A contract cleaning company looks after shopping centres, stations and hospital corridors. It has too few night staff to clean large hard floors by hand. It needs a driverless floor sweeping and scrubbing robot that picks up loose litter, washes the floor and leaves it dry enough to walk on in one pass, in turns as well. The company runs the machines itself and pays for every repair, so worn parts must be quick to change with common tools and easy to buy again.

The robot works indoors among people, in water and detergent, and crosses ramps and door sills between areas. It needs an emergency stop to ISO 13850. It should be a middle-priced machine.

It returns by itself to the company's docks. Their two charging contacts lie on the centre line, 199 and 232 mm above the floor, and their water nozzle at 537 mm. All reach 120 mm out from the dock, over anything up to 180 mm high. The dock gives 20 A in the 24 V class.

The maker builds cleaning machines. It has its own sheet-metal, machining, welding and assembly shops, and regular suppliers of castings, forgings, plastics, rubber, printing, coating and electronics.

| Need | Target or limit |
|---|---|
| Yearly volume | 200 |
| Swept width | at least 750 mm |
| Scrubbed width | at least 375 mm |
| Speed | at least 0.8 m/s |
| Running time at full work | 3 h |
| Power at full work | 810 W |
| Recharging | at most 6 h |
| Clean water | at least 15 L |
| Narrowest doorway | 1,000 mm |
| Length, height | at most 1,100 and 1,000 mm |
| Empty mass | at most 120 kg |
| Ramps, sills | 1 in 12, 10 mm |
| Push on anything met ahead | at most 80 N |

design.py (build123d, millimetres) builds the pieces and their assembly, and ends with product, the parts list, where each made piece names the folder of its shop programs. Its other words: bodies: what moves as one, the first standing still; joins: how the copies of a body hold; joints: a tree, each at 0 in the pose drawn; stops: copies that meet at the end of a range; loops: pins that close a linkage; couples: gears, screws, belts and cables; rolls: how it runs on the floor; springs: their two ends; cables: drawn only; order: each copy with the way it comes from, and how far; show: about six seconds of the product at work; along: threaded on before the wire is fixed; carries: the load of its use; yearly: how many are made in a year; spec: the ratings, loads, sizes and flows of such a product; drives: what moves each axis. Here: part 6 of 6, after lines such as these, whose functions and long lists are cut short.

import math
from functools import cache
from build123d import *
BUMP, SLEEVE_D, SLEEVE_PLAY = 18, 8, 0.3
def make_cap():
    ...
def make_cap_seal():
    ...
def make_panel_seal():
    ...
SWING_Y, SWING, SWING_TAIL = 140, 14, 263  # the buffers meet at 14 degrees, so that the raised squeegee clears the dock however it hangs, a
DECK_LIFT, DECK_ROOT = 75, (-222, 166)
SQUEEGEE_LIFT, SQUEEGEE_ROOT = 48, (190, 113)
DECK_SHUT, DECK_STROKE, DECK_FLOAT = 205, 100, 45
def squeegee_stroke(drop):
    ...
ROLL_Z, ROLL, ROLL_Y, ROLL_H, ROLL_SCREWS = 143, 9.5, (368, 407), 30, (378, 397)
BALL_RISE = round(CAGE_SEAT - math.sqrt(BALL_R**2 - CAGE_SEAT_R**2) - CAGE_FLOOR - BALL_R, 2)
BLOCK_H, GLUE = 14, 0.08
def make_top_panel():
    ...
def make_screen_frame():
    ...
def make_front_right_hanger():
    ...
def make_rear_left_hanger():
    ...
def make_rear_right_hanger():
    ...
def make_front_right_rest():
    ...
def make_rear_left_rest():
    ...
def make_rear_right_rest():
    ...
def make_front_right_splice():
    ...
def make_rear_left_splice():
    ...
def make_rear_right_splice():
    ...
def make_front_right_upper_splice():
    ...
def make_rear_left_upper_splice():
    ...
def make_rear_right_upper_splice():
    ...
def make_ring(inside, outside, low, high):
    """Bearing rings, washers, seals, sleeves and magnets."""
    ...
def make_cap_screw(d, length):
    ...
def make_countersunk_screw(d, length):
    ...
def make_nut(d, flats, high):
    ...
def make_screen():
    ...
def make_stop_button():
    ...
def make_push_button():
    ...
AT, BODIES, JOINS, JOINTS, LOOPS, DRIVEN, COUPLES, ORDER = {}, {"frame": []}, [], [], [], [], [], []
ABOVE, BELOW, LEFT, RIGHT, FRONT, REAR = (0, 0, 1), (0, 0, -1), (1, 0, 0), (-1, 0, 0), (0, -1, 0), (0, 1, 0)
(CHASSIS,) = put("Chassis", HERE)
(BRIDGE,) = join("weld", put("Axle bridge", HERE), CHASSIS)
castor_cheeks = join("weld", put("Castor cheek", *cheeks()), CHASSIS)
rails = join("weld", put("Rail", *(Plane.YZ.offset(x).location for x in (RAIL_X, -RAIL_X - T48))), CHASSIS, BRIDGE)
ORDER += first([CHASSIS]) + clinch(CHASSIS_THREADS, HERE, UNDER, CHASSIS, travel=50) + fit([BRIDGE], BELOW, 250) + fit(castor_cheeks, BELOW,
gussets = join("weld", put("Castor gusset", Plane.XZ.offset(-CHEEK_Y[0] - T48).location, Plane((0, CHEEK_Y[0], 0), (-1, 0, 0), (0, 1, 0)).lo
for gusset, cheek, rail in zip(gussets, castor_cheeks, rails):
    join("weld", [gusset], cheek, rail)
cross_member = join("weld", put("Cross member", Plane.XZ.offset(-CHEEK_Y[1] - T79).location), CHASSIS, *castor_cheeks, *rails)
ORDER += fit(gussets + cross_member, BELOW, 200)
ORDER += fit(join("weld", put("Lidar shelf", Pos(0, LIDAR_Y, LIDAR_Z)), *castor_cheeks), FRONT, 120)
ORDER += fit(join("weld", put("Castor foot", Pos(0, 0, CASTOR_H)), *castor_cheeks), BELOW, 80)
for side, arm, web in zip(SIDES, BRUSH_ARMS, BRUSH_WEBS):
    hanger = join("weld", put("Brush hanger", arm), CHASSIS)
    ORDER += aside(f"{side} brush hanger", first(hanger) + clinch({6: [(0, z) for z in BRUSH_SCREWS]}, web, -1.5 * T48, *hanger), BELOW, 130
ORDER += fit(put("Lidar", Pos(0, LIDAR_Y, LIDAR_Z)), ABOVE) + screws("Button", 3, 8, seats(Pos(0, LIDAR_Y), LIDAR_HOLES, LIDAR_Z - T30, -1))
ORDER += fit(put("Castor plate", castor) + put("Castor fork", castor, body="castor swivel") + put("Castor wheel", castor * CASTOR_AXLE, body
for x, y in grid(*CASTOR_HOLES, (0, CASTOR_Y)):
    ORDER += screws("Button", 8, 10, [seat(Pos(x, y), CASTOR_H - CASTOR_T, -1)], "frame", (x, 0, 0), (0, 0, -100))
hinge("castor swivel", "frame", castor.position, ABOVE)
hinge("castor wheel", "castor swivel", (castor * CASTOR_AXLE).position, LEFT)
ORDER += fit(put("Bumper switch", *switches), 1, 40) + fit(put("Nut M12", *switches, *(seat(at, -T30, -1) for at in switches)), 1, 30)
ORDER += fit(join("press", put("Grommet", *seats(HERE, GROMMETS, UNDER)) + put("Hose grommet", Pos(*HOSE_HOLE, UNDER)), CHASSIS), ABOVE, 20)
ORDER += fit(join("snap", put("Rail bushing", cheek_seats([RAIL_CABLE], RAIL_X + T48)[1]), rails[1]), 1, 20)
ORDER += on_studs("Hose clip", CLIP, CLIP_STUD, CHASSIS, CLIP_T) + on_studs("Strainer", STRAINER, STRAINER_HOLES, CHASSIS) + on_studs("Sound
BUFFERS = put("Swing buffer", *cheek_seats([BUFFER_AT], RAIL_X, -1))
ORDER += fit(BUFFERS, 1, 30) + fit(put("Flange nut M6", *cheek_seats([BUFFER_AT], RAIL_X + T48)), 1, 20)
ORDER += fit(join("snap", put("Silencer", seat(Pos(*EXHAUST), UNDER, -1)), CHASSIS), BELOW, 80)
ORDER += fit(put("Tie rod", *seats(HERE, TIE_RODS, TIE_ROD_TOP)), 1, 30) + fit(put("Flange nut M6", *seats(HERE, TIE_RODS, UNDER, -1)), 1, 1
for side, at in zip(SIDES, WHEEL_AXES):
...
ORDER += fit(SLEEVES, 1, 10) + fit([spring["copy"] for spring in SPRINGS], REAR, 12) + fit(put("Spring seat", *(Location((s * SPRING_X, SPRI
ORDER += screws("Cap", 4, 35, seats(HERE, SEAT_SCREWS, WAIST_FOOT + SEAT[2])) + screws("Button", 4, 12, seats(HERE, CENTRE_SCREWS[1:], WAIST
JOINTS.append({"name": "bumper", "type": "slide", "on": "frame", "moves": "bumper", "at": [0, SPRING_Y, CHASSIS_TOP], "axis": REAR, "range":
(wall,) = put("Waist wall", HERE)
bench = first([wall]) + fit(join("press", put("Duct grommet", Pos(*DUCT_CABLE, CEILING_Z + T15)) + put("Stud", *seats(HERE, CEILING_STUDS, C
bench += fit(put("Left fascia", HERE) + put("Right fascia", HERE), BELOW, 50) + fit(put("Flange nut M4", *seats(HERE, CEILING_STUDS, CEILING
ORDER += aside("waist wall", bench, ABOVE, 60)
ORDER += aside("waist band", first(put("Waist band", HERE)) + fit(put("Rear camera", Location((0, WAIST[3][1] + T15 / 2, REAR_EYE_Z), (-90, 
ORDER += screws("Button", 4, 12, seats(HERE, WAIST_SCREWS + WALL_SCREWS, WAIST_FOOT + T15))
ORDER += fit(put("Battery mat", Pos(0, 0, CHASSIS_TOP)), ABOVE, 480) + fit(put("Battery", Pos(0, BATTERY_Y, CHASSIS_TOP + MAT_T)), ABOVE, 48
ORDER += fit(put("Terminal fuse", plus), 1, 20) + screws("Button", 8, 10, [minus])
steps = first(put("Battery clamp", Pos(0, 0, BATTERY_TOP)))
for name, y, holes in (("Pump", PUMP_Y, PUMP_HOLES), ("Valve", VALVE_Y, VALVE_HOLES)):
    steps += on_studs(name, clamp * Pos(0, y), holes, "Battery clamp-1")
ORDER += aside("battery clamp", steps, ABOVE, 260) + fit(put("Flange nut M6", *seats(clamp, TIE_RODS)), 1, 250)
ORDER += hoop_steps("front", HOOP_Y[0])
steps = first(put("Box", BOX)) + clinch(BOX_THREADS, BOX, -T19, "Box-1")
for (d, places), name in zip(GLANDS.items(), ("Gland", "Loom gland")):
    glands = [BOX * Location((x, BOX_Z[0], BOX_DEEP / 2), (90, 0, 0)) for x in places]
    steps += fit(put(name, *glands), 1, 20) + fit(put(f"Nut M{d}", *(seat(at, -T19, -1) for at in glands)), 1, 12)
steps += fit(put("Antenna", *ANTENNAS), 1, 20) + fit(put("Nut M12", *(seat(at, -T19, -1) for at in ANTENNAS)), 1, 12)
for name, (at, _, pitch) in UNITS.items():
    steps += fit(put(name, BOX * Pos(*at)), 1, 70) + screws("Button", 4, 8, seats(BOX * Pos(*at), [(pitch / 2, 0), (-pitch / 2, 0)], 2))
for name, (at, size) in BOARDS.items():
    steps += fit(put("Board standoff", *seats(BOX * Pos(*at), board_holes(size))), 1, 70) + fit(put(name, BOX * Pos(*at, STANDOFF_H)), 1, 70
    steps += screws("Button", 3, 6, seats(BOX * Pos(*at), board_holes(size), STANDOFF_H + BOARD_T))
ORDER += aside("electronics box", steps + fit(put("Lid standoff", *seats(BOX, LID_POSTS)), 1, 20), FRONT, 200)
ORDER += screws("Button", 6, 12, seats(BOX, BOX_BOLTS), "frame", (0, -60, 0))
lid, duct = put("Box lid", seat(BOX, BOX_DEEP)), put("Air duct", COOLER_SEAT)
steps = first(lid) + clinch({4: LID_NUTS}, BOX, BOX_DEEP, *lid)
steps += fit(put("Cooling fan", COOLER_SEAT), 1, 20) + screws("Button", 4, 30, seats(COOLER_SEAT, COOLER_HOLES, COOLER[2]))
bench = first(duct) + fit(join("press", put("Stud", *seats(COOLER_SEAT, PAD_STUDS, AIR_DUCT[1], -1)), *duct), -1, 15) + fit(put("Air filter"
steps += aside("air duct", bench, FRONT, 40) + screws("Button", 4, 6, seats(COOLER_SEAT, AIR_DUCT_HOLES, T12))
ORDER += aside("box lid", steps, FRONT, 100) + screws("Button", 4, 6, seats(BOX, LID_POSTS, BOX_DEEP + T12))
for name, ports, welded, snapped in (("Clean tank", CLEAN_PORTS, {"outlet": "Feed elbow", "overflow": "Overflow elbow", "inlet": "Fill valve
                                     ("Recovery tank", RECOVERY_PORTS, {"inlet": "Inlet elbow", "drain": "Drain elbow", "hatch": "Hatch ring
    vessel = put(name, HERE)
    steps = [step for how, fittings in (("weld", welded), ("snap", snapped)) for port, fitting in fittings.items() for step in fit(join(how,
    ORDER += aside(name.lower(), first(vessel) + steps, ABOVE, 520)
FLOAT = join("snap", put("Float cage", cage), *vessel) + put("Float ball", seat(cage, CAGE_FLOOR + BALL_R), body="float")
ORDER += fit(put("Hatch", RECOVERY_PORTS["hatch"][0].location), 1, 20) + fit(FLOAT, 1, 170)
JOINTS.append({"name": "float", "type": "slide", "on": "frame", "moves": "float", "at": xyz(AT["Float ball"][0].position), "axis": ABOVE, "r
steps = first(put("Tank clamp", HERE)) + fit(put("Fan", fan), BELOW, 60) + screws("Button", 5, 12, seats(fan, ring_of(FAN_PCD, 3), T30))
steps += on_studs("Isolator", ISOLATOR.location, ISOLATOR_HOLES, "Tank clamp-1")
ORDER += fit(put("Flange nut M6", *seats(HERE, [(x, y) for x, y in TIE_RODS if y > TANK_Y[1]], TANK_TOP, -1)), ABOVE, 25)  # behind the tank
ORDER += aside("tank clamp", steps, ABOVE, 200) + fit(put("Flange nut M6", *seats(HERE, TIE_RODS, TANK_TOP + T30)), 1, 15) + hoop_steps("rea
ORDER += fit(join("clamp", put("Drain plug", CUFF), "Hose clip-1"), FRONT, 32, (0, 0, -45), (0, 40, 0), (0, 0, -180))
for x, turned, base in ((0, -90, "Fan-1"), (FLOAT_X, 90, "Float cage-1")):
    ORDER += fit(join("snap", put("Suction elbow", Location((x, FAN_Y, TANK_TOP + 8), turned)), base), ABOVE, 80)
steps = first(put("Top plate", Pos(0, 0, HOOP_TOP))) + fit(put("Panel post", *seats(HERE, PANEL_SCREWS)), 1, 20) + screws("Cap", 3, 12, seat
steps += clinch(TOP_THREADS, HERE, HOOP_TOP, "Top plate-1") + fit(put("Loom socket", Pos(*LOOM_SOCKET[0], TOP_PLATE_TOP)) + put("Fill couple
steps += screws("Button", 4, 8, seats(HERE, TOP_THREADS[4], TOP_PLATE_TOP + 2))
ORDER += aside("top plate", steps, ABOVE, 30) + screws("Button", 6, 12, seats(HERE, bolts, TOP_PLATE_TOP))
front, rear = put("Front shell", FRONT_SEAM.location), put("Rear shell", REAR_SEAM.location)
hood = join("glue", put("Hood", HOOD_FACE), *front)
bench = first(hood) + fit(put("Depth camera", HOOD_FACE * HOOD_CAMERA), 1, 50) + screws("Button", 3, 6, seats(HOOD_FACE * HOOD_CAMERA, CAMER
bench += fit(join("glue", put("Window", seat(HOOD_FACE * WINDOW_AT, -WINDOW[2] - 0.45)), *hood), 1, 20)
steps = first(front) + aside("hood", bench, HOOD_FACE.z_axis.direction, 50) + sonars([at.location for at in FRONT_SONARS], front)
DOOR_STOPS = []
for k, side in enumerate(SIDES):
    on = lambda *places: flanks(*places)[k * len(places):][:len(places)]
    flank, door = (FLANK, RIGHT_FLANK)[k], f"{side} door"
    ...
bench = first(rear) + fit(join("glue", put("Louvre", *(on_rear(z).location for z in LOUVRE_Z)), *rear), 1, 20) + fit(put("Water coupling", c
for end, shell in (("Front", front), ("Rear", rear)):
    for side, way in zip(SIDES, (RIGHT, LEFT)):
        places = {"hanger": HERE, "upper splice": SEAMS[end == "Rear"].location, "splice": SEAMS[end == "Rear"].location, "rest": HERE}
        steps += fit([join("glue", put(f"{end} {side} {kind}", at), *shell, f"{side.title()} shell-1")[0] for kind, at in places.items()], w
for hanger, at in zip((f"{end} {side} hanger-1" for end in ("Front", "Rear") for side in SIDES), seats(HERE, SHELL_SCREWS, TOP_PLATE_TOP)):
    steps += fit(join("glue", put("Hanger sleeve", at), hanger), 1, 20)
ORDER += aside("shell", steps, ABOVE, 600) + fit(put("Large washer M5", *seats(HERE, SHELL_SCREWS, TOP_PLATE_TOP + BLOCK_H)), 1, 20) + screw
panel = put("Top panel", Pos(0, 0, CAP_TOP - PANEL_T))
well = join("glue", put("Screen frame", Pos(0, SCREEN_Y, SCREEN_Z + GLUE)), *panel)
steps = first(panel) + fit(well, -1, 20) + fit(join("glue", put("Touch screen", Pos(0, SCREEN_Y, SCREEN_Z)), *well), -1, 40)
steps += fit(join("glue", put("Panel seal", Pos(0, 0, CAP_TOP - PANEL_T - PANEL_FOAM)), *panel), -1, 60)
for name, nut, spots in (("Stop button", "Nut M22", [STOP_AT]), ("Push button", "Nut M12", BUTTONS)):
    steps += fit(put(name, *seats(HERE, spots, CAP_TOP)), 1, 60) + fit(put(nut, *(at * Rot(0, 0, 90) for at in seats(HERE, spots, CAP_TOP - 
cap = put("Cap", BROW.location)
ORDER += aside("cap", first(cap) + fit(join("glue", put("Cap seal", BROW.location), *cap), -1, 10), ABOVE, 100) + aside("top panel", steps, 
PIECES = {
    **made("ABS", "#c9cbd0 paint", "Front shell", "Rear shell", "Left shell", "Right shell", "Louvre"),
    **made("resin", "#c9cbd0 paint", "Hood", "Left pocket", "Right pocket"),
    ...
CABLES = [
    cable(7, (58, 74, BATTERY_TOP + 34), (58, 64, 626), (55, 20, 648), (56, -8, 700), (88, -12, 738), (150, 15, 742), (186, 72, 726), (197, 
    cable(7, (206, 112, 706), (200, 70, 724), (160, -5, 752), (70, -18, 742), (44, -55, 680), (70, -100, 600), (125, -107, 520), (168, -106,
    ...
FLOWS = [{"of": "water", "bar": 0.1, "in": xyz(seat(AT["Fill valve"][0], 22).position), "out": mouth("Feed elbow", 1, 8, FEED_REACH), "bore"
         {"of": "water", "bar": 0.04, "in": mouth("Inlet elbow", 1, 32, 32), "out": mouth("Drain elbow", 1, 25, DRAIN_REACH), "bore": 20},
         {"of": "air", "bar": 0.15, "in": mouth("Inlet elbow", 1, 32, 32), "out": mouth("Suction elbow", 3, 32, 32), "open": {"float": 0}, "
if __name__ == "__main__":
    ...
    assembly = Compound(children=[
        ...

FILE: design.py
        *[at * make_front_right_hanger() for at in AT["Front right hanger"]],  # Front right hanger
        *[at * make_front_right_splice() for at in AT["Front right splice"]],  # Front right splice
        *[at * make_front_right_upper_splice() for at in AT["Front right upper splice"]],  # Front right upper splice
        *[at * make_front_right_rest() for at in AT["Front right rest"]],  # Front right rest
        *[at * make_rear_left_hanger() for at in AT["Rear left hanger"]],  # Rear left hanger
        *[at * make_rear_left_splice() for at in AT["Rear left splice"]],  # Rear left splice
        *[at * make_rear_left_upper_splice() for at in AT["Rear left upper splice"]],  # Rear left upper splice
        *[at * make_rear_left_rest() for at in AT["Rear left rest"]],  # Rear left rest
        *[at * make_rear_right_hanger() for at in AT["Rear right hanger"]],  # Rear right hanger
        *[at * make_rear_right_splice() for at in AT["Rear right splice"]],  # Rear right splice
        *[at * make_rear_right_upper_splice() for at in AT["Rear right upper splice"]],  # Rear right upper splice
        *[at * make_rear_right_rest() for at in AT["Rear right rest"]],  # Rear right rest
        *[at * make_ring(5.3, SLEEVE_D, 0, BLOCK_H) for at in AT["Hanger sleeve"]],  # Hanger sleeve
        *[at * make_cap_screw(5, 25) for at in AT["Cap screw M5x25"]],  # Cap screw M5x25
        *[at * make_top_panel() for at in AT["Top panel"]],  # Top panel
        *[at * make_screen_frame() for at in AT["Screen frame"]],  # Screen frame
        *[at * make_cap_screw(3, 12) for at in AT["Cap screw M3x12"]],  # Cap screw M3x12
        *[at * make_countersunk_screw(3, 16) for at in AT["Countersunk screw M3x16"]],  # Countersunk screw M3x16
        *[at * make_screen() for at in AT["Touch screen"]],  # Touch screen
        *[at * make_stop_button() for at in AT["Stop button"]],  # Stop button
        *[at * make_nut(22, 27, 5) for at in AT["Nut M22"]],  # Nut M22
        *[at * make_push_button() for at in AT["Push button"]],  # Push button
        *[at * make_nut(12, 15, 5) for at in AT["Nut M12"]],  # Nut M12
        *[at * make_cap() for at in AT["Cap"]],  # Cap
        *[at * make_cap_seal() for at in AT["Cap seal"]],  # Cap seal
        *[at * make_panel_seal() for at in AT["Panel seal"]],  # Panel seal
    ])

product = {
    "name": "Autonomous floor sweeping and scrubbing robot",
    "yearly": 200,
    "pieces": PIECES,
    "bodies": BODIES,
    "joins": JOINS,  # screws in tapped metal are set with thread-locker, and the hub motors' covers and cable ways with sealant
    "joints": JOINTS,
    "loops": LOOPS,
    "couples": COUPLES,
    "stops": [*DOOR_STOPS,
              *({"joint": "squeegee swing", "at": at, "between": list(pair)} for at, pair in zip((-SWING, SWING), zip(SWING_CHEEKS, BUFFERS))),
              *({"joint": "squeegee roll", "at": at, "between": [cheek, CARRIER]} for at, cheek in zip((-ROLL, ROLL), CARRIER_CHEEKS)),
              *({"joint": "deck float", "at": at, "between": ["Float pin-1", TOWERS[0]]} for at in (0, DECK_FLOAT)),
              *({"joint": "bumper", "at": at, "between": [BASE_COVER, SLEEVES[0]]} for at in (0, BUMP)),
              *({"joint": "float", "at": at, "between": FLOAT} for at in (0, BALL_RISE))],
    "springs": SPRINGS,
    "drives": DRIVEN,
    "rolls": {"along": FRONT, "wheels": [["left wheel", "Tyre-1"], ["right wheel", "Tyre-2"], ["castor wheel", "Castor wheel-1"]]},
    "cables": CABLES,
    "order": ORDER,
    "carries": [{"on": ["Clean tank-1"], "newtons": 210}, {"on": ["Recovery tank-1"], "newtons": 180}],  # water
    "show": [  # the rollers lift litter between them, and the rear one throws it over its top into the tray
        {"move": {"deck lift": DECK_LIFT, "squeegee lift": squeegee_stroke(SQUEEGEE_LIFT), "left brush": -360, "right brush": 360}, "seconds": 1.5},
        {"move": {"roll": 500, "deck lift": DECK_STROKE, "deck float": DECK_STROKE - DECK_LIFT, "left brush": -1440, "right brush": 1440, "front roller motor": 3600, "rear roller motor": -3600, "squeegee swing": 12}, "seconds": 2, "steady": True},
        {"move": {"roll": 1000, "left brush": -2520, "right brush": 2520, "front roller motor": 7200, "rear roller motor": -7200, "squeegee swing": -12}, "seconds": 2, "steady": True},
        {"move": {"deck lift": 0, "deck float": 0, "squeegee lift": 0, "squeegee swing": 0}, "seconds": 1.2},
    ],
    "spec": {"grams": 95000, "volts": 25.6, "watts": 810, "run_hours": 3, "flows": FLOWS},
}
